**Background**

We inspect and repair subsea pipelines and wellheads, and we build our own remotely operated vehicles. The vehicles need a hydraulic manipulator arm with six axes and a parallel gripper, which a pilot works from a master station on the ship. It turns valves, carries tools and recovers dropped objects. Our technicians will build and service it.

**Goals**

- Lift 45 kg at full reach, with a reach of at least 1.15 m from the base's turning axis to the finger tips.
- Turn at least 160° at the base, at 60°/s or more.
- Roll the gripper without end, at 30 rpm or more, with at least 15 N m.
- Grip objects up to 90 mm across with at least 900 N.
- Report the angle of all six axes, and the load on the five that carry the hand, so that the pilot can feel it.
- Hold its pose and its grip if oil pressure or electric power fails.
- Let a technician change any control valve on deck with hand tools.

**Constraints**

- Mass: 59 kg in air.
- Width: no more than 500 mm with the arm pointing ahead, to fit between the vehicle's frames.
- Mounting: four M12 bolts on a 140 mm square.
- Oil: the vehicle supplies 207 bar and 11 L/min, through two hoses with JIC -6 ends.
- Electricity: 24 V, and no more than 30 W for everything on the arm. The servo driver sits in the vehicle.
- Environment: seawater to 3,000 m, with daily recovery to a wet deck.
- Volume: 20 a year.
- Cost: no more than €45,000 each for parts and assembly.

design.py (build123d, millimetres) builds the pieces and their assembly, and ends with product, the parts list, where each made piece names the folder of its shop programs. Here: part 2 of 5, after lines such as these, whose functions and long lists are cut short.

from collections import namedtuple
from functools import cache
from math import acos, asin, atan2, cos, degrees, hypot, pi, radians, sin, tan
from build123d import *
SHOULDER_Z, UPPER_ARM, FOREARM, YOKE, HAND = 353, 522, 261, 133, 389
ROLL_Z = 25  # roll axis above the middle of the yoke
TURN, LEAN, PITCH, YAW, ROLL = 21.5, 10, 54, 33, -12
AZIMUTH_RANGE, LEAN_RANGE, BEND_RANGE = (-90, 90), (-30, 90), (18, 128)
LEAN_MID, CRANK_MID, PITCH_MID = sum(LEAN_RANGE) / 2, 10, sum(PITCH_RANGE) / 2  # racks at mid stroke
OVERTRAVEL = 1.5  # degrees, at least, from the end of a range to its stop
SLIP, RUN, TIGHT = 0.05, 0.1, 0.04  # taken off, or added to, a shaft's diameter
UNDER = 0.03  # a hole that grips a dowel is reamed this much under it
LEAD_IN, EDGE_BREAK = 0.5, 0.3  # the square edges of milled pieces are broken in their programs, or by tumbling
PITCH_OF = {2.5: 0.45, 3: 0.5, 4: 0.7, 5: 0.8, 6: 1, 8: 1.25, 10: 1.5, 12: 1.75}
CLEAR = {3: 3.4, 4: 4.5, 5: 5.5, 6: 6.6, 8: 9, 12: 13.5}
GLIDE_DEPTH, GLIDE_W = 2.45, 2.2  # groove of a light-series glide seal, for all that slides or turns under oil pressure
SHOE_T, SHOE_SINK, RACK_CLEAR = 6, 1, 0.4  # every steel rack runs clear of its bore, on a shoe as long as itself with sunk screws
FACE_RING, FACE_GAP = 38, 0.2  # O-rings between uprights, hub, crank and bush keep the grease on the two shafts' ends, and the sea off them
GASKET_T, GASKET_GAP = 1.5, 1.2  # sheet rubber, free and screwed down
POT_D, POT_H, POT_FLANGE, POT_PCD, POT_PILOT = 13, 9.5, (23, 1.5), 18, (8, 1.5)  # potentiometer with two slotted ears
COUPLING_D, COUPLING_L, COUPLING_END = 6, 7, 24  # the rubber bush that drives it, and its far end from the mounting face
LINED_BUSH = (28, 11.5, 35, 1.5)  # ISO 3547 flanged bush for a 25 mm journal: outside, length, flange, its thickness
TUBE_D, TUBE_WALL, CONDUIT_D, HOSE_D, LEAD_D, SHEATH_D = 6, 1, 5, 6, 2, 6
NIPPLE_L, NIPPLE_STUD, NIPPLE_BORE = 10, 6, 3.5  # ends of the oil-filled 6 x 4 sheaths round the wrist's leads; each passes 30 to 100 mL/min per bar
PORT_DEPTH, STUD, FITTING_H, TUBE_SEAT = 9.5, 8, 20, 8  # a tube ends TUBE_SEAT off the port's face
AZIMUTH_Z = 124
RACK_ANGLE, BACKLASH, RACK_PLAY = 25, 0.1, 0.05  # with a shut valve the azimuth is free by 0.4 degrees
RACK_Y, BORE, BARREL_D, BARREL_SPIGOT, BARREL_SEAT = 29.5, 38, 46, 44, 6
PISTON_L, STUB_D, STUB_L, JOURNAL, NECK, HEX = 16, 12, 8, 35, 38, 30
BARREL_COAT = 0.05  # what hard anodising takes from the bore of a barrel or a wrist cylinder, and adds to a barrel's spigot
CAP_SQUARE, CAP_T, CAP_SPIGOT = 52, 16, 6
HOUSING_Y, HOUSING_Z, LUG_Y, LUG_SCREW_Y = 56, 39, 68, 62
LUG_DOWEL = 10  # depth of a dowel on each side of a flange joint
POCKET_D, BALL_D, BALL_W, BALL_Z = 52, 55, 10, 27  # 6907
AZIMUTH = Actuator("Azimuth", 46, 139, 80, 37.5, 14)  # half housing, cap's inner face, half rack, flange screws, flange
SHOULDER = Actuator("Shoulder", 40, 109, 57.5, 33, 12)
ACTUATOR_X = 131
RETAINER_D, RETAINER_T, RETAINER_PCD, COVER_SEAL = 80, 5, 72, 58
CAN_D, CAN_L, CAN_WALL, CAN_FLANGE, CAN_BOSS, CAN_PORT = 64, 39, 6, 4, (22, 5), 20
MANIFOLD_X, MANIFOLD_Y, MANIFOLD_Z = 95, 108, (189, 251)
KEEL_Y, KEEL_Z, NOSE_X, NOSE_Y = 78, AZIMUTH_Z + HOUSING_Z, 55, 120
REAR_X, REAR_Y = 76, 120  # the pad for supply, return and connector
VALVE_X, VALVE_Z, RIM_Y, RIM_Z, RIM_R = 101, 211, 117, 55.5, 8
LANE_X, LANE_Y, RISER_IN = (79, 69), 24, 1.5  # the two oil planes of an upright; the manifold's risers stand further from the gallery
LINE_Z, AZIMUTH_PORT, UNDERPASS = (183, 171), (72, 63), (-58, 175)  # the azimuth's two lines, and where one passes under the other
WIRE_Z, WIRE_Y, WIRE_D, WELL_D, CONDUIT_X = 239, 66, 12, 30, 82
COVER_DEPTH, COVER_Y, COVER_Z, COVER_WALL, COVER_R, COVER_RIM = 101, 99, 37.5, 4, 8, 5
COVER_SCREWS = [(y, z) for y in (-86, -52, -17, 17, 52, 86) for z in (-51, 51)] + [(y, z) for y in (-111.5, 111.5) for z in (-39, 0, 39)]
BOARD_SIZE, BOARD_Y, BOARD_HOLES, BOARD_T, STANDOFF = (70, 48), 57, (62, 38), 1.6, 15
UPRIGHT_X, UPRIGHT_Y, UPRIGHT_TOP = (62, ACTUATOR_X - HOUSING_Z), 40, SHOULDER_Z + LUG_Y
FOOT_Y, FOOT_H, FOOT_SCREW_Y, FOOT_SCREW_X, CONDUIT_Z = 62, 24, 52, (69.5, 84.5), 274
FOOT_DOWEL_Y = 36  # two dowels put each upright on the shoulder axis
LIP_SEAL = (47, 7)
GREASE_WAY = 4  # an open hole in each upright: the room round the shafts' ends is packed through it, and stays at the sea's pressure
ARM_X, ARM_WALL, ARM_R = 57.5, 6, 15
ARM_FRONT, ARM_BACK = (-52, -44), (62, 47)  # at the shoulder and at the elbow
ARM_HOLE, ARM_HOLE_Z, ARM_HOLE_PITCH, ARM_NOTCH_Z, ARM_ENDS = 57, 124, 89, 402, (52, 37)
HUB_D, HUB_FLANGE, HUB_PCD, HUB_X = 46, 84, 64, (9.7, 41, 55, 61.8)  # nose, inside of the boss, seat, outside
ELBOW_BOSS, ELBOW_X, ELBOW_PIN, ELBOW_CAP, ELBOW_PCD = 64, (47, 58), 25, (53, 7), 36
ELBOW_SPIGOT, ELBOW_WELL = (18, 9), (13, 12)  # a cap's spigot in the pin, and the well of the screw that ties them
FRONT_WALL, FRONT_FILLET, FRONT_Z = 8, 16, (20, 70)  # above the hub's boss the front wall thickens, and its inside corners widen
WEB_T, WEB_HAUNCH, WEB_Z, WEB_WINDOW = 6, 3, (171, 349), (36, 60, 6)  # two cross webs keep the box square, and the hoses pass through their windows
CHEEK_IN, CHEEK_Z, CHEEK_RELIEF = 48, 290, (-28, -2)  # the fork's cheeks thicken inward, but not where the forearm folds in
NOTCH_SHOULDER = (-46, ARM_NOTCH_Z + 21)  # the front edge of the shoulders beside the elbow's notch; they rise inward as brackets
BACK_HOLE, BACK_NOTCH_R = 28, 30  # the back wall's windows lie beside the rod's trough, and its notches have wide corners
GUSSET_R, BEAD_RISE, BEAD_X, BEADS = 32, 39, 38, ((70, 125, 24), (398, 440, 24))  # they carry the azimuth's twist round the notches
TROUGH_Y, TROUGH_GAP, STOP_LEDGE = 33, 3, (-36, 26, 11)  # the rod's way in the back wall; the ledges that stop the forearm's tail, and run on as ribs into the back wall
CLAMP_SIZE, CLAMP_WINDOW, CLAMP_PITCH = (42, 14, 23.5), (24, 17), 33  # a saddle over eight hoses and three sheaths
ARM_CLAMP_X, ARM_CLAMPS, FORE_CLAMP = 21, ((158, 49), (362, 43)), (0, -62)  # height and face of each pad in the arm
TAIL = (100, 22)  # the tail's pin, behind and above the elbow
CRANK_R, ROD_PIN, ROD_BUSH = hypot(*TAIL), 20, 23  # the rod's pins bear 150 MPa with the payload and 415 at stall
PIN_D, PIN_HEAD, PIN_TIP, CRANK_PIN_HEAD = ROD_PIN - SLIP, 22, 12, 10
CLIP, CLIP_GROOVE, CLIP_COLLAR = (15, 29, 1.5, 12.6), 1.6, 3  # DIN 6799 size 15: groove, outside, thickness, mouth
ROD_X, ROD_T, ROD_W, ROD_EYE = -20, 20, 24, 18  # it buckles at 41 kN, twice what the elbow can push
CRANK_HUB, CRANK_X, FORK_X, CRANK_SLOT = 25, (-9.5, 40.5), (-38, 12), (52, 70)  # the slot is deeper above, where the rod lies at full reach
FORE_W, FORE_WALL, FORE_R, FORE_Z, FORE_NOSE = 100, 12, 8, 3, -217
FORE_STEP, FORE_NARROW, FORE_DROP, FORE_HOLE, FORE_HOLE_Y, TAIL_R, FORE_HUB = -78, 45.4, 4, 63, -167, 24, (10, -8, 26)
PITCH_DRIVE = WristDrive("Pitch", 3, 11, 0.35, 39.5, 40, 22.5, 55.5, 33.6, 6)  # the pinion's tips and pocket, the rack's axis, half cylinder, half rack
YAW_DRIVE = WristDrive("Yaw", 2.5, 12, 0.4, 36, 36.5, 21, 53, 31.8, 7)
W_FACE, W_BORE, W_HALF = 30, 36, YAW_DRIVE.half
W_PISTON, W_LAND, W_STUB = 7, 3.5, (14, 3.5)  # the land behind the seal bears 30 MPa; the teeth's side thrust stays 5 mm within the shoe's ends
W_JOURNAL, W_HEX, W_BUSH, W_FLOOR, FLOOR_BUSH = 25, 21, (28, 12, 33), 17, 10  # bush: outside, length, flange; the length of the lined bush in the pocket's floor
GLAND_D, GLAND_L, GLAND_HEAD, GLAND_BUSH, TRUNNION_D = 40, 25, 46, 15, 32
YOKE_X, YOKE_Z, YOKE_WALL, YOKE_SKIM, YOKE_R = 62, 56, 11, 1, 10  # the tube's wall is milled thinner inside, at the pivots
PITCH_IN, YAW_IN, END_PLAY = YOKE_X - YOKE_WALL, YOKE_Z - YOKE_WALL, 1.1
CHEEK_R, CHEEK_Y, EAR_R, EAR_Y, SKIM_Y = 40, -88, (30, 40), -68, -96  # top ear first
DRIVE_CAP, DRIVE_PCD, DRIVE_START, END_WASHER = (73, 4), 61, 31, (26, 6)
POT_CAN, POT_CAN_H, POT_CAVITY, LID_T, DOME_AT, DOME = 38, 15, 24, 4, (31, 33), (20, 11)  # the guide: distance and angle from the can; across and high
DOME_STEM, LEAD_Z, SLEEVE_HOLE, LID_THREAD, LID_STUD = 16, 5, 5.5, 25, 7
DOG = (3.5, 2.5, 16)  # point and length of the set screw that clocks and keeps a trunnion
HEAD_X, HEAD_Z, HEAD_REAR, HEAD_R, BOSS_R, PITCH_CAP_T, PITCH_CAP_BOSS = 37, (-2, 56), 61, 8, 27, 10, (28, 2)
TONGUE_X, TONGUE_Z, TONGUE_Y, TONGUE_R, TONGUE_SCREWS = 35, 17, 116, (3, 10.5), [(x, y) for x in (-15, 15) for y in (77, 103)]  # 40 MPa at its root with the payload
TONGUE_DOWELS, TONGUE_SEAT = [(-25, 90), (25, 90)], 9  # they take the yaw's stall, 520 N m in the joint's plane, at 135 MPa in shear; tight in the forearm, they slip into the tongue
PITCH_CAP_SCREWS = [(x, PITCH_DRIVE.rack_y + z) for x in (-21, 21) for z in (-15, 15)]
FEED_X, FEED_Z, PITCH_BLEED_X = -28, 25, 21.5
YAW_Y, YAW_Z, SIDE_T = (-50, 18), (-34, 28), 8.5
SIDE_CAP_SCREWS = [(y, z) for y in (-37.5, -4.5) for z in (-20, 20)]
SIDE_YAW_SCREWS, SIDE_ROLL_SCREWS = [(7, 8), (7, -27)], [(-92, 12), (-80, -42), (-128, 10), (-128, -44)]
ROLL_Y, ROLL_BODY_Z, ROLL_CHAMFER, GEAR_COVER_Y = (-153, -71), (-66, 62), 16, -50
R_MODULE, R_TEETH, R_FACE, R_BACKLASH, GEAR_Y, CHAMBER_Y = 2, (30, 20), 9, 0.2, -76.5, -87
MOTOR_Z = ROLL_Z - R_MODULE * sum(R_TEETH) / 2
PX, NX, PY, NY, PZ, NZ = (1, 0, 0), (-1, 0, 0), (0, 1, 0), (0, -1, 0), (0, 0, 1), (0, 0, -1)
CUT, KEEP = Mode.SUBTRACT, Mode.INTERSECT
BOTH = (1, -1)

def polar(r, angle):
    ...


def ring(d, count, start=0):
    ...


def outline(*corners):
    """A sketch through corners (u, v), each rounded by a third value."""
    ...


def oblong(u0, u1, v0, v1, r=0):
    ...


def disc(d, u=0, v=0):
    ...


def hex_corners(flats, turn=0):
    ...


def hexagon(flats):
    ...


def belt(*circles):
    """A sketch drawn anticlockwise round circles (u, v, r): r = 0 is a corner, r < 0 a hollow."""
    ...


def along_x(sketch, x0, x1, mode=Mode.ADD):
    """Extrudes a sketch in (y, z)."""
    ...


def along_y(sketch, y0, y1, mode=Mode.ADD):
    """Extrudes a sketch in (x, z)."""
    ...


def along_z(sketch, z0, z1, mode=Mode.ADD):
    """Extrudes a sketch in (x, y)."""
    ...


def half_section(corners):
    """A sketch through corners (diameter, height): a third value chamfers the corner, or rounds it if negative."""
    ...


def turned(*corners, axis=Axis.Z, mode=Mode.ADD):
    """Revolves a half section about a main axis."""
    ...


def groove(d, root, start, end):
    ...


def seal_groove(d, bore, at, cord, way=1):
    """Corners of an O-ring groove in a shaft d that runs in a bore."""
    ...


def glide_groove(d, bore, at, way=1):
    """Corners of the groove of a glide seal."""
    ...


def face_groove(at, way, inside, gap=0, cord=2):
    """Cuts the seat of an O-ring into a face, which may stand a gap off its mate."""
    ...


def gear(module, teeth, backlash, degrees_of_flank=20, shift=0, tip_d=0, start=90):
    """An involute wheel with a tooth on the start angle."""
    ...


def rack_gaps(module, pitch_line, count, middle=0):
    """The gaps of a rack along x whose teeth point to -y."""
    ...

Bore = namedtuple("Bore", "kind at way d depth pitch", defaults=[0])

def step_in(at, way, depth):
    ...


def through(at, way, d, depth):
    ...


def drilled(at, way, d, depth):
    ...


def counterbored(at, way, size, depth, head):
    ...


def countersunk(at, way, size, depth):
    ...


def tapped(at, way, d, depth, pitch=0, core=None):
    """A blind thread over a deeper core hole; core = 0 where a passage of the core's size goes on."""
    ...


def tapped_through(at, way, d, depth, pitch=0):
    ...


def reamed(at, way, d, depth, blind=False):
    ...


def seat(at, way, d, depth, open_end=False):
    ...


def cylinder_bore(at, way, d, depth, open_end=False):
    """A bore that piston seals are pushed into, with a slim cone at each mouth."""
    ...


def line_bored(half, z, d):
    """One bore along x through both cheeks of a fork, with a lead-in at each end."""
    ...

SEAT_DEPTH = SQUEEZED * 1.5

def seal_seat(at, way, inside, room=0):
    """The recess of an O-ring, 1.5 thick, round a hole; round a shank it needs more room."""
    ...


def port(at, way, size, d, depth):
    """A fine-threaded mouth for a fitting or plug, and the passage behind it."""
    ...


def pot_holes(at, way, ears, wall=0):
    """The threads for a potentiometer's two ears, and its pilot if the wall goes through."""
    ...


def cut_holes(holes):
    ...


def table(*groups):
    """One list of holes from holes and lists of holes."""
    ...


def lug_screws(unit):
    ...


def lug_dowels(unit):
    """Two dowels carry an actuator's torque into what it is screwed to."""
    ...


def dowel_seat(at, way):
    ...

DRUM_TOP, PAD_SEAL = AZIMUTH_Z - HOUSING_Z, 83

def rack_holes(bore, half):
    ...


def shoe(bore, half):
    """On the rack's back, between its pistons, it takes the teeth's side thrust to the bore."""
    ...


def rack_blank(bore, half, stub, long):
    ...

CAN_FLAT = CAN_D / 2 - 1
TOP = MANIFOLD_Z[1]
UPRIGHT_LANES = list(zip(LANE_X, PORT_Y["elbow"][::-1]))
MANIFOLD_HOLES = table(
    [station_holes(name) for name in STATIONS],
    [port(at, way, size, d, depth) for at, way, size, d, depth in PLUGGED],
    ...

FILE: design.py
def make_manifold():
    with BuildPart() as piece:
        along_z(oblong(-MANIFOLD_X, MANIFOLD_X, -MANIFOLD_Y, MANIFOLD_Y), KEEL_Z, TOP)
        along_z(outline((-NOSE_X, 0), (-NOSE_X, -NOSE_Y, 6), (NOSE_X, -NOSE_Y, 6), (NOSE_X, 0)), *MANIFOLD_Z)
        along_z(outline((-REAR_X, 0), (-REAR_X, REAR_Y, 2), (REAR_X, REAR_Y, 2), (REAR_X, 0)), *MANIFOLD_Z)
        for side in BOTH:
            along_z(oblong(-MANIFOLD_X, MANIFOLD_X, side * KEEL_Y, side * (NOSE_Y + 10), 6.5), KEEL_Z, MANIFOLD_Z[0], CUT)
            along_x(oblong(-RIM_Y, RIM_Y, VALVE_Z - RIM_Z, VALVE_Z + RIM_Z, RIM_R), side * MANIFOLD_X, side * VALVE_X)
        face_groove((0, 0, KEEL_Z), PZ, PAD_SEAL)
        cut_holes(MANIFOLD_HOLES)
    return piece.part


DRAFT = 1.5
COVER_HOLES = table([through((y, z, 0), PZ, CLEAR[4], COVER_RIM) for y, z in COVER_SCREWS])


def cover_shell(inset, start):
    """The hood's outside, or with an inset the room in it."""
    with BuildPart() as piece:
        with BuildSketch(Plane.XY.offset(start)):
            spread = 1 - inset - start * tan(radians(DRAFT))
            RectangleRounded(2 * (COVER_Y + spread), 2 * (COVER_Z + spread), COVER_R + 2 + spread)
        extrude(amount=COVER_DEPTH - inset - start, taper=DRAFT)
        fillet(piece.edges().group_by(Axis.Z)[-1], COVER_R - 1 - inset)
    return piece.part


def make_valve_cover():
    hood, room = cover_shell(0, 0), cover_shell(COVER_WALL, -1)
    with BuildPart() as piece:
        add(hood)
        along_z(oblong(-RIM_Y, RIM_Y, -RIM_Z, RIM_Z, RIM_R), 0, COVER_RIM)
        fillet([e for e in piece.edges().filter_by_position(Axis.Z, COVER_RIM, COVER_RIM) if abs(e.center().X) < COVER_Y + 2 and abs(e.center().Y) < COVER_Z + 2], 3)
        add(room, mode=CUT)
        cut_holes(COVER_HOLES)
    return piece.part


def make_cover_gasket():
    with BuildPart() as piece:
        with BuildSketch():
            RectangleRounded(2 * RIM_Y, 2 * RIM_Z, RIM_R)
            RectangleRounded(2 * (COVER_Y - COVER_WALL + 1), 2 * (COVER_Z - COVER_WALL + 1), 6, mode=CUT)
            with Locations(COVER_SCREWS):
                Circle(CLEAR[4] / 2, mode=CUT)
        extrude(amount=GASKET_T)
    return piece.part


def make_junction_board():
    with BuildPart() as piece:
        with BuildSketch():
            Rectangle(*BOARD_SIZE)
            with GridLocations(*BOARD_HOLES, 2, 2):
                Circle(1.6, mode=CUT)
        extrude(amount=BOARD_T)
    return piece.part


PORT_Z = (SHOULDER_Z + RACK_Y, SHOULDER_Z - RACK_Y)
UPRIGHT_FACE = UPRIGHT_X[1]


def upright_line(x, y, e):
    """One line joins the low port of one face to the high port of the other."""
    return table(drilled((x, y, TOP), PZ, 6.5, PORT_Z[1] - TOP), port((x, -e * UPRIGHT_Y, PORT_Z[1]), (0, e, 0), 10, 6, UPRIGHT_Y + LANE_Y),
                 port((x, e * LANE_Y, UPRIGHT_TOP), NZ, 8, 7, UPRIGHT_TOP - PORT_Z[1] - 2), port((x, e * UPRIGHT_Y, PORT_Z[0]), (0, -e, 0), 10, 5, UPRIGHT_Y - LANE_Y))


UPRIGHT_HOLES = table(
    [upright_line(x, y, e) for (x, y), e in zip(UPRIGHT_LANES, BOTH)],
    seat((UPRIGHT_FACE + 2, 0, SHOULDER_Z), NX, LIP_SEAL[0], LIP_SEAL[1] + 1), through((UPRIGHT_FACE + 2, 0, SHOULDER_Z), NX, JOURNAL + 1, UPRIGHT_FACE + 2 - UPRIGHT_X[0]),
    drilled((LANE_X[1], 0, UPRIGHT_TOP), NZ, GREASE_WAY, UPRIGHT_TOP - SHOULDER_Z - JOURNAL / 2),
    [seal_seat((x, y, TOP), PZ, 7) for x, y in UPRIGHT_LANES], seal_seat((CONDUIT_X, 0, TOP), PZ, 6),
    [tapped((UPRIGHT_FACE, y, SHOULDER_Z + z), NX, 6, 14.5) for y, z in lug_screws(SHOULDER)], [dowel_seat((UPRIGHT_FACE, y, SHOULDER_Z + z), NX) for y, z in lug_dowels(SHOULDER)],
    [through((x, e * FOOT_SCREW_Y, TOP), PZ, CLEAR[8], FOOT_H) for x in FOOT_SCREW_X for e in BOTH],
    [reamed((FOOT_SCREW_X[1], e * FOOT_DOWEL_Y, TOP), PZ, 6 + SLIP / 2, LUG_DOWEL + 0.5, True) for e in BOTH],
    tapped((UPRIGHT_FACE, 0, CONDUIT_Z), NX, 8, 7, 1, UPRIGHT_FACE - CONDUIT_X + 3.5), drilled((CONDUIT_X, 0, TOP), PZ, 6, CONDUIT_Z - TOP))


def make_upright():
    half = [(FOOT_Y, TOP), (FOOT_Y, TOP + FOOT_H, 3), (UPRIGHT_Y, TOP + FOOT_H, 5), (UPRIGHT_Y, UPRIGHT_TOP, 2)]
    with BuildPart() as piece:
        along_x(outline(*half, *[(-c[0], *c[1:]) for c in half[::-1]]), *UPRIGHT_X)
        along_x(disc(BALL_D - RUN, 0, SHOULDER_Z), UPRIGHT_FACE, UPRIGHT_FACE + 2)
        face_groove((UPRIGHT_X[0], 0, SHOULDER_Z), PX, FACE_RING, FACE_GAP)
        cut_holes(UPRIGHT_HOLES)
    return piece.part


# Tubes start at the origin along x and first bend left in their own XY plane; each row is a straight, a twist of the bend's plane about it, and a bend.
TUBE_R = (AZIMUTH_PORT[1] - RACK_Y) / 2
TUBE_DROP = KEEL_Z - TUBE_SEAT - AZIMUTH_Z
TUBE_OUT = FITTING_H - TUBE_SEAT + 2  # straight between a cap's fitting and the bend
CONDUIT_R, CONDUIT_DROP = 12, SHOULDER_Z - CAN_FLAT - TUBE_SEAT - CONDUIT_Z
CONDUIT_RUN = ACTUATOR_X + HOUSING_Z + RETAINER_T + CAN_PORT - UPRIGHT_FACE - TUBE_SEAT


def feed_bends(lane):
    """Rows of (straight, twist, bend, radius) from a shoulder cap to its upright."""
    return [(TUBE_OUT, 0, 180, (ACTUATOR_X - lane) / 2), (TUBE_OUT + SHOULDER.cap + CAP_T - UPRIGHT_Y, 0, 0, 0)]


def azimuth_bends(hand):
    return [(TUBE_OUT + 4, 0, 180, TUBE_R), (TUBE_OUT + 4 + AZIMUTH.cap + CAP_T + TUBE_SEAT - AZIMUTH_PORT[0] - TUBE_R, hand * 90, 90, TUBE_R), (TUBE_DROP - TUBE_R, 0, 0, 0)]


CONDUIT_BENDS = [(CONDUIT_RUN - CONDUIT_R, 0, 90, CONDUIT_R), (CONDUIT_DROP - CONDUIT_R, 0, 0, 0)]


def tube(rows, d):
    here, heading, toward, path = Vector(), Vector(PX), Vector(PY), []
    for straight, twist, bend, radius in rows:
        path.append(Edge.make_line(here, here := here + heading * straight))
        toward = toward.rotate(Axis((0, 0, 0), heading), twist)
        if bend:
            pivot = Axis((0, 0, 0), heading.cross(toward))
            centre, start = here + toward * radius, here
            middle, here = (centre - toward.rotate(pivot, a) * radius for a in (bend / 2, bend))
            heading, toward = heading.rotate(pivot, bend), toward.rotate(pivot, bend)
            path.append(Edge.make_three_point_arc(start, middle, here))
    with BuildPart() as piece:
        with BuildSketch(Plane.YZ):
            Circle(d / 2)
            Circle(d / 2 - TUBE_WALL, mode=CUT)
        sweep(path=Wire(path))
    return piece.part


def make_narrow_feed_tube():
    return tube(feed_bends(LANE_X[0]), TUBE_D)


def make_wide_feed_tube():
    return tube(feed_bends(LANE_X[1]), TUBE_D)


def make_right_azimuth_tube():
    return tube(azimuth_bends(1), TUBE_D)


def make_left_azimuth_tube():
    return tube(azimuth_bends(-1), TUBE_D)


def make_conduit():
    return tube(CONDUIT_BENDS, CONDUIT_D)


# ================================================================ upper arm: origin on the shoulder axis, z toward the elbow
ARM_DRAFT = 1  # the front and back lean away from the parting
HUB_SCREWS, HUB_DOWELS = ring(HUB_PCD, 4, LEAN_MID), ring(HUB_PCD, 4, LEAN_MID + 45)  # the dowels carry the shoulder's torque
ELBOW_SCREWS = ring(ELBOW_PCD, 4, -8)
TAIL_RUN = Vector(TAIL) - Vector(FORE_HUB[:2])
TAIL_SLOPE = degrees(atan2(TAIL_RUN.Y, TAIL_RUN.X) + asin((FORE_HUB[2] - TAIL_R) / TAIL_RUN.length))  # of the tail's lower edge


def wall_at(ends, z):
    return ends[0] + (ends[1] - ends[0]) * z / UPPER_ARM


ARM_CLAMP_SCREWS = [(x, round(wall_at(ARM_BACK, z) - x * tan(radians(ARM_DRAFT)) - 1.5, 1), z) for z, _ in ARM_CLAMPS for x in (ARM_CLAMP_X - CLAMP_PITCH / 2, ARM_CLAMP_X + CLAMP_PITCH / 2)]
ARM_HOLES = table(
    line_bored(HUB_X[2], 0, HUB_D), line_bored(ELBOW_X[1], UPPER_ARM, ELBOW_PIN),
    [tapped_through((-HUB_X[2], y, z), PX, 8, HUB_X[2] - HUB_X[1]) for y, z in HUB_SCREWS],
    [reamed((-HUB_X[2], y, z), PX, 10 - UNDER, HUB_X[2] - HUB_X[1]) for y, z in HUB_DOWELS],
    [tapped_through((s * ELBOW_X[1], y, UPPER_ARM + z), (-s, 0, 0), 5, ELBOW_X[1] - ELBOW_X[0] + 2) for s in BOTH for y, z in ELBOW_SCREWS],
    [counterbored(step_in(at, PY, 2), NY, 4, 10, 2) for at in ARM_CLAMP_SCREWS])
FRONT_NOTCH = [(-ARM_X, -60), (-ARM_X, -10, 4), (-44, -10, 4), (4, 64, 8), (44, -10, 4), (ARM_X, -10, 4), (ARM_X, -60)]


def arm_section(z, x=ARM_X, front_wall=0, back_wall=0, front_r=ARM_R):
    front, back = wall_at(ARM_FRONT, z) + front_wall, wall_at(ARM_BACK, z) - back_wall
    lean, r = x * tan(radians(ARM_DRAFT)), ARM_R - back_wall
    return Pos(0, 0, z) * outline((0, front), (x, front + lean, front_r), (x, back - lean, r), (0, back), (-x, back - lean, r), (-x, front + lean, front_r))


ARM_SPAN = (-ARM_ENDS[0] - 4, UPPER_ARM + ARM_ENDS[1] + 4)


def arm_tube(span=ARM_SPAN):
    return Solid.make_loft([arm_section(z).outer_wire() for z in span], True)


def window(d, at, way, depth=20):
    """A lightening hole whose outer edge is eased."""
    return Plane(at, z_dir=way).location * Solid.revolve(Plane.XZ * half_section([(0, -6), (d + 17, -6), (d, 2.5), (d, depth), (0, depth)]), 360, Axis.Z)


def inner_boss(d, face, z, side):
    """A boss on the inside of a cheek, blended into it."""
    high = ARM_X - ARM_WALL - face
    section = half_section([(0, 0), (d, 0), (d, high, -3), (d + 8, high), (d + 8, high + 1), (0, high + 1)])
    return Plane((side * face, 0, z), z_dir=(side, 0, 0)).location * Solid.revolve(Plane.XZ * section, 360, Axis.Z)


def trough(wall):
    half = ROD_T / 2 + TROUGH_GAP + wall
    return oblong(ROD_X - half, ROD_X + half, TROUGH_Y - wall, 90, 3 + wall)


def bead(start, end, thick):
    """The back wall, thickened inward between two heights."""
    return outline(*[(wall_at(ARM_BACK, z) - t, z) for z, t in ((start - BEAD_RISE, 0), (start, thick), (end, thick), (end + BEAD_RISE, 0))])


def room_section(z, haunch=0):
    x, r = (CHEEK_IN, GUSSET_R) if z > CHEEK_Z else (ARM_X - ARM_WALL, FRONT_FILLET)
    return arm_section(z, x - haunch, FRONT_WALL + haunch, ARM_WALL + haunch, r - haunch).outer_wire()


def web_face(z, side):
    """The two sections between which a wall runs into one face of a cross web, from below upward."""
    face = z + side * WEB_T / 2
    return [room_section(face, WEB_HAUNCH), room_section(face + side * WEB_HAUNCH)][::side]


def trough_haunch(z):
    """Where a cross web meets the trough's wall."""
    half = WEB_T / 2
    stations = ((-half - WEB_HAUNCH - 1, -1), (-half, WEB_HAUNCH), (half, WEB_HAUNCH), (half + WEB_HAUNCH + 1, -1))
    return Solid.make_loft([(Pos(0, 0, z + rise) * trough(ARM_WALL + out)).outer_wire() for rise, out in stations], True)


def arm_room():
    """The room inside, less the thick cheeks, the cross webs, the beads beside the notches, the trough's wall and the pads of the hose clamps."""
    (lower, upper), (wide, deep, corner) = WEB_Z, WEB_WINDOW
    at_hub = [arm_section(z, ARM_X - ARM_WALL, ARM_WALL, ARM_WALL, ARM_R - ARM_WALL).outer_wire() for z in (ARM_SPAN[0], FRONT_Z[0])]
    bays = ([*at_hub, room_section(FRONT_Z[1]), *web_face(lower, -1)], [*web_face(lower, 1), room_section(CHEEK_Z), *web_face(upper, -1)],
            [*web_face(upper, 1), room_section(ARM_SPAN[1])])
    with BuildPart() as piece:
        add([Solid.make_loft(sections, True) for sections in bays])
        for z, (_, face) in zip(WEB_Z, ARM_CLAMPS):
            along_z(oblong(ARM_CLAMP_X - wide / 2, ARM_CLAMP_X + wide / 2, face - deep, face, corner), z - WEB_T, z + WEB_T)
        for side in BOTH:
            for sizes in BEADS:
                along_x(bead(*sizes), side * BEAD_X, side * ARM_X, CUT)
        along_z(trough(ARM_WALL), 0, UPPER_ARM, CUT)
        add([trough_haunch(z) for z in WEB_Z], mode=CUT)
        for z, face in ARM_CLAMPS:
            along_y(oblong(ROD_X, ARM_X, z - CLAMP_SIZE[1] / 2 - 3, z + CLAMP_SIZE[1] / 2 + 3), face, 70, CUT)
    return piece.part


def elbow_notch():
    side = [(30, ARM_NOTCH_Z, 12), (38, ARM_NOTCH_Z + 22), (38, 600)]
    return outline(*side, *[(-c[0], *c[1:]) for c in side[::-1]])


def fold_room():
    """Beside the notch the cheeks are cut back above the underside of the folded forearm, and the cut runs out toward the pin."""
    (front, low), slope, inside = NOTCH_SHOULDER, tan(radians(BEND_RANGE[1] + OVERTRAVEL - 90)), ARM_X - ARM_WALL
    stations = ((front, inside), (CHEEK_RELIEF[0], inside), (CHEEK_RELIEF[1], ELBOW_X[0]))
    return Solid.make_loft([(Plane.XZ.offset(-y) * oblong(-half, half, low + slope * (y - front), 650, 8)).outer_wire() for y, half in stations], True)


@cache
def arm_casting():
    inside, heights, room, beside_notch = ARM_X - ARM_WALL, [ARM_HOLE_Z + k * ARM_HOLE_PITCH for k in range(4)], arm_room(), fold_room()
    under_tail = Pos(0, UPPER_ARM) * Rot(0, 0, BEND_RANGE[0] - OVERTRAVEL - 90) * Pos(*TAIL) * Rot(0, 0, TAIL_SLOPE) * Pos(0, -TAIL_R)
    with BuildPart() as piece:
        add(arm_tube())
        add(room, mode=CUT)
        along_x(belt((0, 0, ARM_ENDS[0]), (90, 70, 0), (90, 400, 0), (0, UPPER_ARM, ARM_ENDS[1]), (-90, 330, 0), (-90, 70, 0)), -ARM_X - 1, ARM_X + 1, KEEP)
        along_y(elbow_notch(), -70, 0, CUT)
        add(beside_notch, mode=CUT)
        along_y(oblong(-CHEEK_IN, CHEEK_IN, ARM_NOTCH_Z - 12, 650, BACK_NOTCH_R), 0, 70, CUT)
        along_y(outline(*[(max(-inside, min(inside, c[0])), *c[1:]) for c in FRONT_NOTCH]), -70, 0, CUT)
        along_y(oblong(-44, 44, -100, ARM_HOLE_Z + 4, BACK_NOTCH_R - 5), 0, 70, CUT)
        along_z(trough(0), 0, UPPER_ARM, CUT)
        add([window(ARM_HOLE, (s * ARM_X, 0, z), (-s, 0, 0)) for s in BOTH for z in heights], mode=CUT)
        add([window(ARM_HOLE, (0, wall_at(ARM_FRONT, z), z), PY) for z in heights[:3]], mode=CUT)
        add([window(BACK_HOLE, (ARM_CLAMP_X + 2, wall_at(ARM_BACK, z), z), NY) for z in heights[1:3]], mode=CUT)
        for side in BOTH:
            add(inner_boss(HUB_FLANGE - 2, HUB_X[1], 0, side))
            along_x(disc(ELBOW_BOSS - 8, 0, UPPER_ARM), side * ELBOW_X[0], side * ELBOW_X[1])
            along_x(under_tail * oblong(*STOP_LEDGE[:2], -STOP_LEDGE[2], 0, 3), side * FORE_IN, side * inside)
    return piece.part


def make_upper_arm():
    casting = arm_casting()
    with BuildPart() as piece:
        add(casting)
        for side in BOTH:
            along_x(disc(HUB_FLANGE + 2), side * HUB_X[2], side * (ARM_X + 1), CUT)
        cut_holes(ARM_HOLES)
    return piece.part


CLAMP_HOLES = table([tapped((side * CLAMP_PITCH / 2, 0, 0), PZ, 4, 12) for side in BOTH])


def make_hose_clamp():
    """A saddle that squeezes the hoses against a wall; the wall is z = 0."""
    (wide, thick, high), (across, room) = CLAMP_SIZE, CLAMP_WINDOW
    with BuildPart() as piece:
        along_y(outline((-wide / 2, 0), (wide / 2, 0), (wide / 2, high, 4), (-wide / 2, high, 4)) - oblong(-across / 2, across / 2, -room, room, 3.2), -thick / 2, thick / 2)
        chamfer(piece.edges().group_by(Axis.Y)[0] + piece.edges().group_by(Axis.Y)[-1], 1)
        cut_holes(CLAMP_HOLES)
    return piece.part


HUB_T, HUB_L = HUB_X[3] - HUB_X[2], HUB_X[3] - HUB_X[0]
HUB_HOLES = table([countersunk((x, y, 0), PZ, 8, HUB_T) for x, y in ring(HUB_PCD, 4)], [reamed((x, y, 0), PZ, 10 + SLIP / 2, HUB_T) for x, y in ring(HUB_PCD, 4, 45)])


def hub_blank():
    """Its outer face is z = 0."""
    round_part = HUB_X[3] - HUB_X[1]
    with BuildPart() as piece:
        turned((JOURNAL + RUN, 0, 1), (HUB_FLANGE, 0, LEAD_IN), (HUB_FLANGE, HUB_T, LEAD_IN), (HUB_D - SLIP, HUB_T), (HUB_D - SLIP, HUB_L, LEAD_IN),
               (HEX - 0.2, HUB_L), (HEX - 0.2, round_part), (JOURNAL + RUN, round_part))
    return piece.part


def make_arm_hub():
    with BuildPart() as piece:
        add(hub_blank())
        along_z(hexagon(HEX), 0, HUB_L, CUT)
        face_groove((0, 0, HUB_L), NZ, FACE_RING, FACE_GAP)
        cut_holes(HUB_HOLES)
    return piece.part


def make_arm_bush():
    bore, d, length = JOURNAL + 2 * RUN, HUB_D + 2 * TIGHT, HUB_X[3] - CRANK_X[1] - FACE_GAP
    with BuildPart() as piece:
        turned((bore, 0, 1), (60, 0, LEAD_IN), (60, HUB_T, LEAD_IN), (d, HUB_T), (d, length, 1), (bore, length, LEAD_IN))
    return piece.part


CRANK_ANGLE = degrees(atan2(TAIL[1], TAIL[0]))
CRANK_HEX = hex_corners(HEX, -CRANK_ANGLE - CRANK_MID)
CRANK_HOLES = table(seat((FORK_X[1], CRANK_R, 0), NX, PIN_HEAD, CRANK_PIN_HEAD), reamed((FORK_X[1], CRANK_R, 0), NX, ROD_PIN, FORK_X[1] - FORK_X[0]),
                    seat((CRANK_X[1], 0, 0), NX, HEX - 0.2, CRANK_X[1] - CRANK_X[0], True))

def make_crank():
    """Origin on the shoulder axis, pointing to +y."""
    gap = ROD_T / 2 + 0.2
    with BuildPart() as piece:
        along_x(belt((0, 0, CRANK_HUB), (CRANK_R, 0, ROD_EYE)), *FORK_X)
        along_x(disc(2 * CRANK_HUB), FORK_X[1], CRANK_X[1])
        along_x(oblong(-40, CRANK_HUB + 2, -40, 40), FORK_X[0], CRANK_X[0], CUT)
        for deep, floor in zip(CRANK_SLOT, (-40, 5)):
            along_z(oblong(ROD_X - gap, ROD_X + gap, CRANK_R - deep, CRANK_R + 40, 6.5), floor, 40, CUT)
        face_groove((CRANK_X[1], 0, 0), NX, FACE_RING, FACE_GAP)
        cut_holes(CRANK_HOLES)
        along_x(outline(*CRANK_HEX), *CRANK_X, CUT)
    return piece.part


ROD_HOLES = table([seat((ROD_T / 2, 0, z), NX, ROD_BUSH, ROD_T, True) for z in (0, UPPER_ARM)])


def make_push_rod():
    blend = 20
    y = ROD_W / 2 + blend
    z = ((ROD_EYE + blend) ** 2 - y ** 2) ** 0.5 + 0.1
    with BuildPart() as piece:
        along_x(belt((0, 0, ROD_EYE), (y, z, -blend), (y, UPPER_ARM - z, -blend), (0, UPPER_ARM, ROD_EYE), (-y, UPPER_ARM - z, -blend), (-y, z, -blend)), -ROD_T / 2, ROD_T / 2)
        cut_holes(ROD_HOLES)
    return piece.part


FORE_IN = FORE_W / 2 - FORE_WALL
TAIL_CLIP_X, CRANK_CLIP_X = FORE_IN - CLIP_COLLAR - CLIP_GROOVE, FORK_X[0] - RUN - CLIP_GROOVE  # the left side of each groove
SPACERS = (FORE_IN + ROD_X - ROD_T / 2 - 0.4, TAIL_CLIP_X - ROD_X - ROD_T / 2 - 0.4)


def clip_groove(x):
    return groove(PIN_D, CLIP[0], x, x + CLIP_GROOVE)


def make_tail_pin():
    """Its shoulder stops on the forearm's right wall; its clip holds it, through spacers and rod, against the left one."""
    head, tip = PIN_HEAD + TIGHT, PIN_TIP + TIGHT
    with BuildPart() as piece:
        turned((0, -FORE_NARROW), (head, -FORE_NARROW, 0.3), (head, -FORE_IN, 0.3), (PIN_D, -FORE_IN), *clip_groove(TAIL_CLIP_X), (PIN_D, FORE_IN, LEAD_IN),
               (tip, FORE_IN), (tip, FORE_NARROW, LEAD_IN), (0, FORE_NARROW), axis=Axis.X)
    return piece.part


def make_crank_pin():
    """Its head stops in the crank's thick cheek, and its clip lies outside the thin one."""
    head, end, neck = PIN_HEAD + TIGHT, CRANK_CLIP_X - CLIP_COLLAR, FORK_X[1] - CRANK_PIN_HEAD
    with BuildPart() as piece:
        turned((0, end), (PIN_D, end, 1), *clip_groove(CRANK_CLIP_X), (PIN_D, neck), (head, neck, 0.3), (head, FORK_X[1], LEAD_IN), (0, FORK_X[1]), axis=Axis.X)
    return piece.part


SPACER_D = 28


def spacer(length):
    with BuildPart() as piece:
        turned((ROD_PIN + 0.3, 0, 0.3), (SPACER_D, 0, LEAD_IN), (SPACER_D, length, LEAD_IN), (ROD_PIN + 0.3, length, 0.3))
    return piece.part


def make_short_spacer():
    return spacer(SPACERS[0])


def make_long_spacer():
    return spacer(SPACERS[1])


ELBOW_CAP_HOLES = table([through((x, y, ELBOW_CAP[1]), NZ, CLEAR[5], ELBOW_CAP[1]) for x, y in ring(ELBOW_PCD, 4)])


def elbow_cap_blank():
    (d, thick), (spigot, long), (well, deep) = ELBOW_CAP, ELBOW_SPIGOT, ELBOW_WELL
    with BuildPart() as piece:
        turned((CLEAR[6], -long), (spigot - SLIP, -long, LEAD_IN), (spigot - SLIP, 0), (d, 0, 0.3), (d, thick, 1), (well, thick, 1), (well, thick - deep), (CLEAR[6], thick - deep))
    return piece.part


PIN_FLOOR = ELBOW_X[1] - ELBOW_SPIGOT[1] - 0.5


def pin_thread(side):
    return tapped((0, 0, side * PIN_FLOOR), (0, 0, -side), 6, 14)


def elbow_pin_blank():
    end = [(ELBOW_PIN - SLIP, ELBOW_X[1], 1), (ELBOW_SPIGOT[0], ELBOW_X[1], LEAD_IN), (ELBOW_SPIGOT[0], PIN_FLOOR), (0, PIN_FLOOR)]
    with BuildPart() as piece:
        turned(*end, *[(c[0], -c[1], *c[2:]) for c in end[::-1]])
    return piece.part


def make_elbow_pin():
    """Screwed to both caps, it makes the two cheeks share a side load."""
    with BuildPart() as piece:
        add(elbow_pin_blank())
        cut_holes(table([pin_thread(side) for side in BOTH]))
    return piece.part


def flanged_bush(bore, d, length, flange, thick):
    """Origin under its flange."""
    with BuildPart() as piece:
        turned((bore, thick - length, 0.3), (d + TIGHT, thick - length, 0.3), (d + TIGHT, 0), (flange, 0), (flange, thick), (bore, thick, 0.3))
    return piece.part


def make_wrist_bush():
    return flanged_bush(W_JOURNAL + SLIP, *W_BUSH, 1)


def make_elbow_cap():
    with BuildPart() as piece:
        add(elbow_cap_blank())
        cut_holes(ELBOW_CAP_HOLES)
    return piece.part


# ================================================================ forearm: origin on the elbow axis, pointing to -y
FORE_TOP, FORE_END = FORE_Z + FORE_W / 2, TAIL[0] + TAIL_R
FORE_CLAMP_SCREWS = [(FORE_CLAMP[0] + side * CLAMP_PITCH / 2, FORE_CLAMP[1], FORE_TOP - FORE_DROP) for side in BOTH]
FORE_HOLES = table(
    line_bored(FORE_NARROW, 0, LINED_BUSH[0]),
    [seat((side * FORE_NARROW, *TAIL), (-side, 0, 0), d, FORE_NARROW - FORE_IN, True) for side, d in zip(BOTH, (PIN_TIP, PIN_HEAD))],
    [reamed((x, y - FOREARM, FORE_TOP), NZ, 10 - UNDER, FORE_WALL) for x, y in TONGUE_DOWELS],
    [countersunk((x, y - FOREARM, FORE_TOP), NZ, 8, FORE_WALL) for x, y in TONGUE_SCREWS], [countersunk(at, NZ, 4, FORE_WALL - FORE_DROP) for at in FORE_CLAMP_SCREWS])


def make_forearm():
    half, bottom = FORE_W / 2, FORE_Z - FORE_W / 2
    with BuildPart() as piece:
        along_y(oblong(-half, half, bottom, FORE_TOP, FORE_R) - oblong(-FORE_IN, FORE_IN, FORE_Z - FORE_IN, FORE_Z + FORE_IN), FORE_NOSE, FORE_END + 1)
        along_x(belt((FORE_NOSE - 1, bottom - 1, 0), (FORE_STEP - 20, bottom - 1, 0), FORE_HUB, (*TAIL, TAIL_R), (40, FORE_TOP + 1, 0), (FORE_NOSE - 1, FORE_TOP + 1, 0)), -half, half, KEEP)
        for side in BOTH:
            along_x(oblong(FORE_STEP, FORE_END + 1, bottom, FORE_TOP), side * FORE_NARROW, side * half, CUT)
        along_z(oblong(-half, half, FORE_STEP, FORE_END + 1), FORE_TOP - FORE_DROP, FORE_TOP, CUT)
        along_z(oblong(-FORE_IN, FORE_IN, FORE_STEP - 36, FORE_END + 40, 24), bottom, FORE_Z, CUT)
        along_z(oblong(-FORE_IN, FORE_IN, TAIL[0] - 26, FORE_END + 40, 8), FORE_Z, FORE_TOP, CUT)
        along_z(oblong(-FORE_IN - 0.5, FORE_IN + 0.5, FORE_NOSE - 20, HEAD_REAR - FOREARM + 4, 4), FORE_Z + FORE_IN - 1, FORE_TOP, CUT)
        along_x(disc(FORE_HOLE, FORE_HOLE_Y, FORE_Z), -half, half, CUT)
        along_z(disc(FORE_HOLE - 6, 0, FORE_HOLE_Y + 6), bottom, FORE_Z, CUT)
        fillet([e for e in piece.edges().filter_by(GeomType.CIRCLE) if abs(e.radius - FORE_HOLE / 2) < 0.01 and abs(e.arc_center.X) > half - 0.01], 3)
        cut_holes(FORE_HOLES)
    return piece.part


def joint_holes(drive, way, half):
    """The bores on a pitch or yaw axis; way points from the drive side to the trunnion side."""
    at = lambda a: step_in((0, 0, 0), way, -a)
    back = tuple(-w for w in way)
    inner, outer = FLOOR_BUSH + 0.5, W_BUSH[1] - 0.5
    web = half - outer - inner - W_FLOOR
    stepped = drive.pocket < GLAND_D
    return table(seat(at(half), way, GLAND_D, half - W_FLOOR if stepped else half + W_FLOOR), [Bore("flat", at(W_FLOOR), way, drive.pocket, 2 * W_FLOOR)] * stepped,
                 seat(at(-W_FLOOR), way, LINED_BUSH[0], inner), seat(at(-half), back, W_BUSH[0], outer), reamed(at(outer - half), back, COUPLING_D, web),
                 through(step_in(at(outer - half), PY, OIL_HOLE[0]), back, OIL_HOLE[1], web))


PITCH_BOSS, YAW_BOSS, RACK_SEAL = PITCH_IN - END_PLAY, YAW_IN - END_PLAY, W_BORE + 2
OIL_HOLE = (8.5, 2)  # off the axis, across: the compensating oil reaches the gear chamber through the sensor's can
PITCH_FRONT, PITCH_Z, PITCH_PORTS = -PITCH_DRIVE.half, PITCH_DRIVE.rack_y, (0, FEED_X)
PITCH_BLEED, YAW_BLEED = (PITCH_BLEED_X, 0, HEAD_Z[1]), (0, BOSS_R - 2, 0)  # plugs that let the air out of the two gear chambers
FEED_MEET = 22  # the way to the front cap is drilled from both ends
PITCH_HOLES = table(
    joint_holes(PITCH_DRIVE, NX, PITCH_BOSS), cylinder_bore((0, PITCH_FRONT, PITCH_Z), PY, W_BORE + BARREL_COAT, 2 * PITCH_DRIVE.half),
    [tapped((x, PITCH_FRONT, z), PY, 6, 14.5) for x, z in PITCH_CAP_SCREWS],
    [port((x, TONGUE_Y, FEED_Z), NY, 8, 6.8, TONGUE_Y - y + 1) for x, y in zip(PITCH_PORTS, (PITCH_DRIVE.half, FEED_MEET))],
    drilled((FEED_X, PITCH_FRONT, FEED_Z), PY, 6, FEED_MEET - PITCH_FRONT), seal_seat((FEED_X, PITCH_FRONT, FEED_Z), PY, 6),
    tapped(PITCH_BLEED, NZ, 4, 5, core=HEAD_Z[1] - GLAND_D / 2 + 0.5), [seat((x, y, FORE_Z + FORE_IN), NZ, 10 + SLIP / 2, TONGUE_SEAT) for x, y in TONGUE_DOWELS],
    [tapped_through((x, y, FORE_Z + FORE_IN), NZ, 8, FORE_Z + FORE_IN - TONGUE_Z) for x, y in TONGUE_SCREWS])


def head_section():
    return outline((-HEAD_X, -BOSS_R - 1), (HEAD_X, -BOSS_R - 1), (HEAD_X, HEAD_Z[1], HEAD_R), (-HEAD_X, HEAD_Z[1], HEAD_R))


def make_pitch_housing():
    """Origin on the pitch axis."""
    top, root = FORE_Z + FORE_IN, HEAD_REAR - 1
    tongue = outline((root, 0), (HEAD_REAR, 0), (HEAD_REAR, TONGUE_Z, TONGUE_R[1]), (TONGUE_Y, TONGUE_Z), (TONGUE_Y, top), (HEAD_REAR, top, TONGUE_R[0]), (HEAD_REAR, top + 5), (root, top + 5))
    with BuildPart() as piece:
        along_x(belt((PITCH_FRONT, HEAD_Z[1], 0), (PITCH_FRONT, HEAD_Z[0], 0), (0, 0, BOSS_R), (HEAD_REAR, HEAD_Z[0], 0), (HEAD_REAR, HEAD_Z[1], 0)), -HEAD_X, HEAD_X)
        along_y(head_section(), PITCH_FRONT, HEAD_REAR, KEEP)
        along_x(tongue, -TONGUE_X, TONGUE_X)
        along_x(disc(2 * BOSS_R - 2), -PITCH_BOSS, PITCH_BOSS)
        face_groove((0, PITCH_FRONT, PITCH_Z), PY, RACK_SEAL)
        cut_holes(PITCH_HOLES)
    return piece.part


PITCH_CAP_SINK = 6.5
PITCH_CAP_HOLES = table(
    [counterbored((x, -PITCH_CAP_T, z), PY, 6, PITCH_CAP_T, PITCH_CAP_SINK) for x, z in PITCH_CAP_SCREWS],
    [drilled((x, 0, FEED_Z), NY, 4, PITCH_CAP_T / 2 + 1) for x in (FEED_X, -8)],
    tapped((-HEAD_X, -PITCH_CAP_T / 2, FEED_Z), PX, 4, 5), drilled((-HEAD_X, -PITCH_CAP_T / 2, FEED_Z), PX, 3, HEAD_X - 7))


def make_pitch_cap():
    """Its four screws hold it shut to 330 bar."""
    boss, high = PITCH_CAP_BOSS
    with BuildPart() as piece:
        along_y(oblong(-HEAD_X, HEAD_X, *HEAD_Z, HEAD_R), 0, -PITCH_CAP_T)
        fillet(piece.edges().group_by(Axis.Y)[0], 3)
        along_y(disc(boss, 0, PITCH_Z), -PITCH_CAP_T, -PITCH_CAP_T - high)
        fillet(piece.edges().group_by(Axis.Y)[0], high - 0.5)
        cut_holes(PITCH_CAP_HOLES)
    return piece.part


def pinion_radius(drive):
    return drive.module * drive.teeth / 2


def rack_line(drive):
    """A wrist rack's pitch line, from its axis."""
    return drive.rack_y - pinion_radius(drive) - drive.shift * drive.module


def wrist_rack_blank(drive):
    return rack_blank(W_BORE, drive.rack, W_STUB[0], W_STUB[1] - 0.3)


def single_rack(drive):
    with BuildPart() as piece:
        add(wrist_rack_blank(drive))
        along_x(oblong(-W_BORE, -rack_line(drive) - drive.module, -W_BORE, W_BORE), -drive.rack, drive.rack, CUT)
        along_x(oblong(W_BORE / 2 - SHOE_T, W_BORE, -W_BORE, W_BORE), -drive.rack, drive.rack, CUT)
        along_z(rack_gaps(drive.module, rack_line(drive), drive.gaps), -W_BORE, W_BORE, CUT)
        cut_holes(rack_holes(W_BORE, drive.rack))
    return piece.part


def make_pitch_rack():
    return single_rack(PITCH_DRIVE)


def make_yaw_rack():
    return single_rack(YAW_DRIVE)


def make_rack_shoe():
    return shoe(W_BORE, PITCH_DRIVE.rack)


def make_yaw_shoe():
    return shoe(W_BORE, YAW_DRIVE.rack)


W_SEAL = W_LAND + GLIDE_W / 2


def make_wrist_piston():
    d, (stub, long) = W_BORE - RUN, W_STUB
    with BuildPart() as piece:
        turned((stub, 0, 0.3), (d, 0, LEAD_IN), *glide_groove(d, W_BORE, W_SEAL), (d, W_PISTON, 0.3), (0, W_PISTON), (0, long), (stub, long))
    return piece.part


PINION_END, CAP_L = -W_FLOOR - FLOOR_BUSH, YOKE_WALL + DRIVE_CAP[1]


def pinion_centre(inside):
    return tapped((0, 0, inside + CAP_L - 0.3), NZ, 5, 11)


def pinion_blank(inside):
    d, top = W_JOURNAL - SLIP, inside + CAP_L - 0.3
    with BuildPart() as piece:
        turned((0, PINION_END), (d, PINION_END, 1), *seal_groove(d, W_JOURNAL, inside - 8, 2), (d, top, 1.5), (0, top))
    return piece.part


def wrist_pinion(drive, inside):
    with BuildPart() as piece:
        add(pinion_blank(inside))
        along_z(disc(GLAND_D) - hexagon(W_HEX - SLIP), inside, inside + CAP_L, CUT)
        along_z(gear(drive.module, drive.teeth, BACKLASH, RACK_ANGLE, drive.shift, drive.tip, 90 + (drive.gaps + 1) * 180 / drive.teeth), -W_FACE / 2, W_FACE / 2)
        cut_holes(pinion_centre(inside))
    return piece.part


def make_pitch_pinion():
    return wrist_pinion(PITCH_DRIVE, PITCH_IN)


def make_yaw_pinion():
    return wrist_pinion(YAW_DRIVE, YAW_IN)


def make_gland():
    """It carries the pinion's outer lined bush; its head is the thrust face."""
    d, bore, floor = GLAND_D + TIGHT, W_JOURNAL + RUN, GLAND_BUSH - GLAND_L
    with BuildPart() as piece:
        turned((LINED_BUSH[0], -GLAND_L, LEAD_IN), (d, -GLAND_L, 1), (d, 0), (GLAND_HEAD - 0.5, 0), (GLAND_HEAD - 0.5, 1), (bore, 1, 0.3), (bore, floor), (LINED_BUSH[0], floor))
    return piece.part


DRIVE_SCREWS = ring(DRIVE_PCD, 6, DRIVE_START - 2 * (PITCH - PITCH_MID))
DRIVE_DOWELS = ring(DRIVE_PCD, 2, DRIVE_START - 2 * (PITCH - PITCH_MID) + 90)  # they carry the torque into the yoke
DRIVE_CAP_HOLES = table([through((x, y, CAP_L), NZ, CLEAR[4], DRIVE_CAP[1]) for x, y in DRIVE_SCREWS], [reamed((x, y, CAP_L), NZ, 6 + SLIP, DRIVE_CAP[1]) for x, y in DRIVE_DOWELS])


def drive_cap_blank():
    with BuildPart() as piece:
        turned((W_HEX - 0.2, 0), (GLAND_HEAD - SLIP, 0, LEAD_IN), (GLAND_HEAD - SLIP, YOKE_WALL), (DRIVE_CAP[0], YOKE_WALL, 0.3), (DRIVE_CAP[0], CAP_L, LEAD_IN), (W_HEX - 0.2, CAP_L))
    return piece.part


def make_drive_cap():
    with BuildPart() as piece:
        add(drive_cap_blank())
        along_z(hexagon(W_HEX), 0, CAP_L, CUT)
        cut_holes(DRIVE_CAP_HOLES)
    return piece.part


def make_end_washer():
    d, thick = END_WASHER
    with BuildPart() as piece:
        turned((CLEAR[5], 0), (d, 0, 0.3), (d, thick, -1.5), (2.24 * 5, thick), (CLEAR[5], thick - (2.24 * 5 - CLEAR[5]) / 2))
    return piece.part


TRUNNION_END, TRUNNION_SEAL, DOG_Z = -YOKE_WALL - W_BUSH[1], -YOKE_WALL - W_BUSH[1] / 2, -YOKE_WALL / 2
POT_SEAT, POT_CAN_FLATS, DOG_TIP = -4, 34, TRUNNION_D / 2 - DOG[1] + 0.2
TRUNNION_CENTRE = [Bore("tap", (0, 0, POT_CAN_H - SEAT_DEPTH), NZ, LID_THREAD, LID_STUD + 0.3, 1)]
TRUNNION_HOLES = table(
    through((POT_CAN_FLATS / 2, 0, LEAD_Z), NX, SLEEVE_HOLE, 6), Bore("flat", (-TRUNNION_D / 2, 0, DOG_Z), PX, DOG[0] + RUN, TRUNNION_D / 2 - DOG_TIP),
    pot_holes((0, 0, POT_SEAT), NZ, PY), through((-OIL_HOLE[0], 0, TRUNNION_END), PZ, OIL_HOLE[1], POT_SEAT - TRUNNION_END))


def trunnion_blank():
    """The yoke's outer face is z = 0."""
    journal, pilot = W_JOURNAL - SLIP, TRUNNION_D - TIGHT
    with BuildPart() as piece:
        turned((POT_PILOT[0], TRUNNION_END), (journal, TRUNNION_END, 1), *seal_groove(journal, W_JOURNAL, TRUNNION_SEAL, 2), (journal, -YOKE_WALL), (pilot, -YOKE_WALL, LEAD_IN), (pilot, 0),
               (POT_CAN, 0, 0.3), (POT_CAN, POT_CAN_H, 0.3), (LID_THREAD + 4, POT_CAN_H), (LID_THREAD + 4, POT_CAN_H - SEAT_DEPTH),
               (POT_CAVITY, POT_CAN_H - SEAT_DEPTH), (POT_CAVITY, POT_SEAT), (POT_PILOT[0], POT_SEAT))
    return piece.part


def make_sensor_trunnion():
    with BuildPart() as piece:
        add(trunnion_blank())
        for side in BOTH:
            along_x(oblong(-POT_CAN, POT_CAN, 2, POT_CAN_H), side * POT_CAN_FLATS / 2, side * POT_CAN, CUT)
        cut_holes(TRUNNION_CENTRE + TRUNNION_HOLES)
    return piece.part


LID_RELIEF, LID_HOLLOW = (-2.8, -1.1), POT_D + 3
LID_HOLES = table([drilled((x, y, LID_T), NZ, 2.5, 2.5) for x, y in ring(20, 2)])  # for a pin spanner


def lid_blank():
    with BuildPart() as piece:
        turned((0, -1), (LID_HOLLOW, -1), (LID_HOLLOW, -LID_STUD), (LID_THREAD, -LID_STUD, 0.6), *groove(LID_THREAD, LID_THREAD - 1.6, *LID_RELIEF), (LID_THREAD, 0), (POT_CAN, 0, 0.3), (POT_CAN, LID_T, -2), (0, LID_T))
    return piece.part


def make_sensor_lid():
    with BuildPart() as piece:
        add(lid_blank())
        cut_holes(LID_HOLES)
    return piece.part


DOME_FOOT = -5
DOME_CENTRE = tapped((0, 0, DOME_FOOT), PZ, 8, NIPPLE_STUD + 1.5, 1, LEAD_Z + 2.5 - DOME_FOOT)
DOME_HOLES = through((-DOME[0] / 2, 0, LEAD_Z), PX, SLEEVE_HOLE, 8)


def dome_blank():
    d, high = DOME
    with BuildPart() as piece:
        turned((0, DOME_FOOT), (DOME_STEM + TIGHT, DOME_FOOT, LEAD_IN), (DOME_STEM + TIGHT, 0), (d, 0, 0.3), (d, high, -4), (0, high))
    return piece.part


def make_cable_guide():
    """An oil-tight way from the sensor's can to the fitting of its sheath."""
    with BuildPart() as piece:
        add(dome_blank())
        cut_holes(DOME_CENTRE + DOME_HOLES)
    return piece.part


def turned_by(points, angle):
    return [polar(hypot(*p), degrees(atan2(p[1], p[0])) + angle) for p in points]


def dog_hole(axis, way, edge):
    """From the yoke's edge to a trunnion, for its set screw."""
    at = step_in(axis, way, -edge)
    return [Bore("deep", at, way, 4.2, edge - TRUNNION_D / 2 + 5), Bore("tap", at, way, 5, edge - TRUNNION_D / 2 + 3, PITCH_OF[5])]


YOKE_STOCK = YOKE_WALL + YOKE_SKIM
YOKE_HOLES = table(
    seat((YOKE_X, 0, 0), NX, GLAND_HEAD, YOKE_STOCK, True), seat((-YOKE_X, 0, 0), PX, TRUNNION_D, YOKE_STOCK, True),
    seat((0, -YOKE, -YOKE_Z), PZ, GLAND_HEAD, YOKE_STOCK, True), seat((0, -YOKE, YOKE_Z), NZ, TRUNNION_D, YOKE_STOCK, True),
    dog_hole((-YOKE_X - DOG_Z, 0, 0), NY, CHEEK_R), dog_hole((0, -YOKE, YOKE_Z + DOG_Z), (*polar(1, DOME_AT[1]), 0), EAR_R[0]),
    [tapped_through((YOKE_X, y, z), NX, 4, YOKE_STOCK) for y, z in turned_by(DRIVE_SCREWS, -PITCH_MID)],
    [tapped_through((x, -YOKE - y, -YOKE_Z), PZ, 4, YOKE_STOCK) for x, y in DRIVE_SCREWS],
    [reamed((YOKE_X, y, z), NX, 6 - UNDER, YOKE_STOCK) for y, z in turned_by(DRIVE_DOWELS, -PITCH_MID)],
    [reamed((x, -YOKE - y, -YOKE_Z), PZ, 6 - UNDER, YOKE_STOCK) for x, y in DRIVE_DOWELS],
    [reamed((x, y - YOKE, YOKE_Z), NZ, DOME_STEM, YOKE_STOCK) for x, y in [polar(*DOME_AT)]], reamed((-YOKE_X, -DOME_AT[0], 0), PX, DOME_STEM, YOKE_STOCK))


def make_yoke():
    """Origin on the pitch axis: two cheeks reach back to it, two ears ahead to the yaw axis."""
    front, wide, high = -YOKE - EAR_R[1] - 1, YOKE_X - YOKE_STOCK, YOKE_Z - YOKE_STOCK
    flank = [(PITCH_IN + 3, CHEEK_Y - 6.5, -6.5), (YOKE_X + 5, CHEEK_Y, 0), (YOKE_X + 5, 0, 0)]
    with BuildPart() as piece:
        along_y(oblong(-YOKE_X, YOKE_X, -YOKE_Z, YOKE_Z, YOKE_R) - oblong(-wide, wide, -high, high), front, CHEEK_R + 1)
        along_x(belt((0, 0, CHEEK_R), (CHEEK_Y, YOKE_Z + 0.5, 0), (front, YOKE_Z + 0.5, 0), (front, -YOKE_Z - 0.5, 0), (CHEEK_Y, -YOKE_Z - 0.5, 0)), -YOKE_X, YOKE_X, KEEP)
        along_z(oblong(-PITCH_IN, PITCH_IN, EAR_Y, CHEEK_R + 20, 10.5), -YOKE_Z, YOKE_Z, CUT)
        along_x(oblong(front - 20, SKIM_Y, -YAW_IN, YAW_IN, 10.5), -YOKE_X, YOKE_X, CUT)
        for side, r in zip(BOTH, EAR_R):
            ear = belt((0, -YOKE, r), *flank, *[(-c[0], *c[1:]) for c in flank[::-1]])
            along_z(oblong(-YOKE_X, YOKE_X, front, CHEEK_Y) - ear, 0, side * YOKE_Z, CUT)
        cut_holes(YOKE_HOLES)
    return piece.part


# ================================================================ wrist: origin on the yaw axis, pointing to -y
YAW_RACK_Y = -YAW_DRIVE.rack_y
YAW_HOLES = table(
    joint_holes(YAW_DRIVE, PZ, YAW_BOSS), cylinder_bore((W_HALF, YAW_RACK_Y, 0), NX, W_BORE + BARREL_COAT, 2 * W_HALF, True),
    tapped_through(YAW_BLEED, NY, 4, YAW_BLEED[1] - YAW_DRIVE.pocket / 2 + 1),
    [tapped((s * W_HALF, y, z), (-s, 0, 0), 6, 13) for s in BOTH for y, z in SIDE_CAP_SCREWS + SIDE_YAW_SCREWS])


def make_yaw_housing():
    with BuildPart() as piece:
        along_z(oblong(-W_HALF, W_HALF, *YAW_Y), *YAW_Z)
        along_z(belt((0, 0, BOSS_R - 2), (-21.5, YAW_Y[1] + 10.5, -10.5), (-35, YAW_Y[1], 0), (0, -BOSS_R, 0), (35, YAW_Y[1], 0), (21.5, YAW_Y[1] + 10.5, -10.5)), *YAW_Z)
        Cylinder(BOSS_R - 2, 2 * YAW_BOSS)
        for side in BOTH:
            face_groove((side * W_HALF, YAW_RACK_Y, 0), (-side, 0, 0), RACK_SEAL)
        cut_holes(YAW_HOLES)
    return piece.part


SIDE_RECESS = (24, 2.5, -36)  # the plug in its middle bleeds the yaw cylinder


def side_plan(side):
    step = -96 if side > 0 else -58  # the left one passes under the swivel block
    return outline((YAW_Y[1], YAW_Z[0] - 2, 5), (YAW_Y[1], YAW_Z[1], 5), (step, YAW_Z[1], 6), (step - 8, 20, 6), (-141, 20, 6), (-141, -58, 8), (-76, -58, 10), (-58, YAW_Z[0] - 2, 10))


def side_holes(side):
    outer, way, middle = side * SIDE_T, (-side, 0, 0), side * (SIDE_T - SIDE_RECESS[1]) / 2
    return table([countersunk((outer, y, z), way, 6, SIDE_T) for y, z in SIDE_CAP_SCREWS], [through((outer, y, z), way, CLEAR[6], SIDE_T) for y, z in SIDE_YAW_SCREWS + SIDE_ROLL_SCREWS],
                 tapped((side * SIDE_T / 2, YAW_RACK_Y, YAW_Z[1]), NZ, 5, 6.2), drilled((side * SIDE_T / 2, YAW_RACK_Y, YAW_Z[1]), NZ, 2.5, 14),
                 drilled((0, YAW_RACK_Y, 15), (side, 0, 0), 3, abs(middle) + 1.5), tapped_through((2 * middle, SIDE_RECESS[2], 0), way, 4, 2 * abs(middle)))


def side_plate(side):
    """It ties the roll housing to the yaw housing, and closes the yaw cylinder."""
    with BuildPart() as piece:
        along_x(side_plan(side), 0, side * SIDE_T)
        along_x(disc(SIDE_RECESS[0], SIDE_RECESS[2], 0), side * SIDE_T, side * (SIDE_T - SIDE_RECESS[1]), CUT)
        cut_holes(side_holes(side))
    return piece.part


def make_right_side_plate():
    return side_plate(1)


def make_left_side_plate():
    return side_plate(-1)


def roll_section(left=ROLL_CHAMFER):
    low, high = ROLL_BODY_Z
    return outline((W_HALF, low, 3), (W_HALF, high - ROLL_CHAMFER), (W_HALF - ROLL_CHAMFER, high), (left - W_HALF, high), (-W_HALF, high - left), (-W_HALF, low, 3))


def chamber():
    wheel, pinion = (R_MODULE * (z / 2 + 1) + 1.5 for z in R_TEETH)
    return belt((0, ROLL_Z, wheel), (0, MOTOR_Z, pinion))
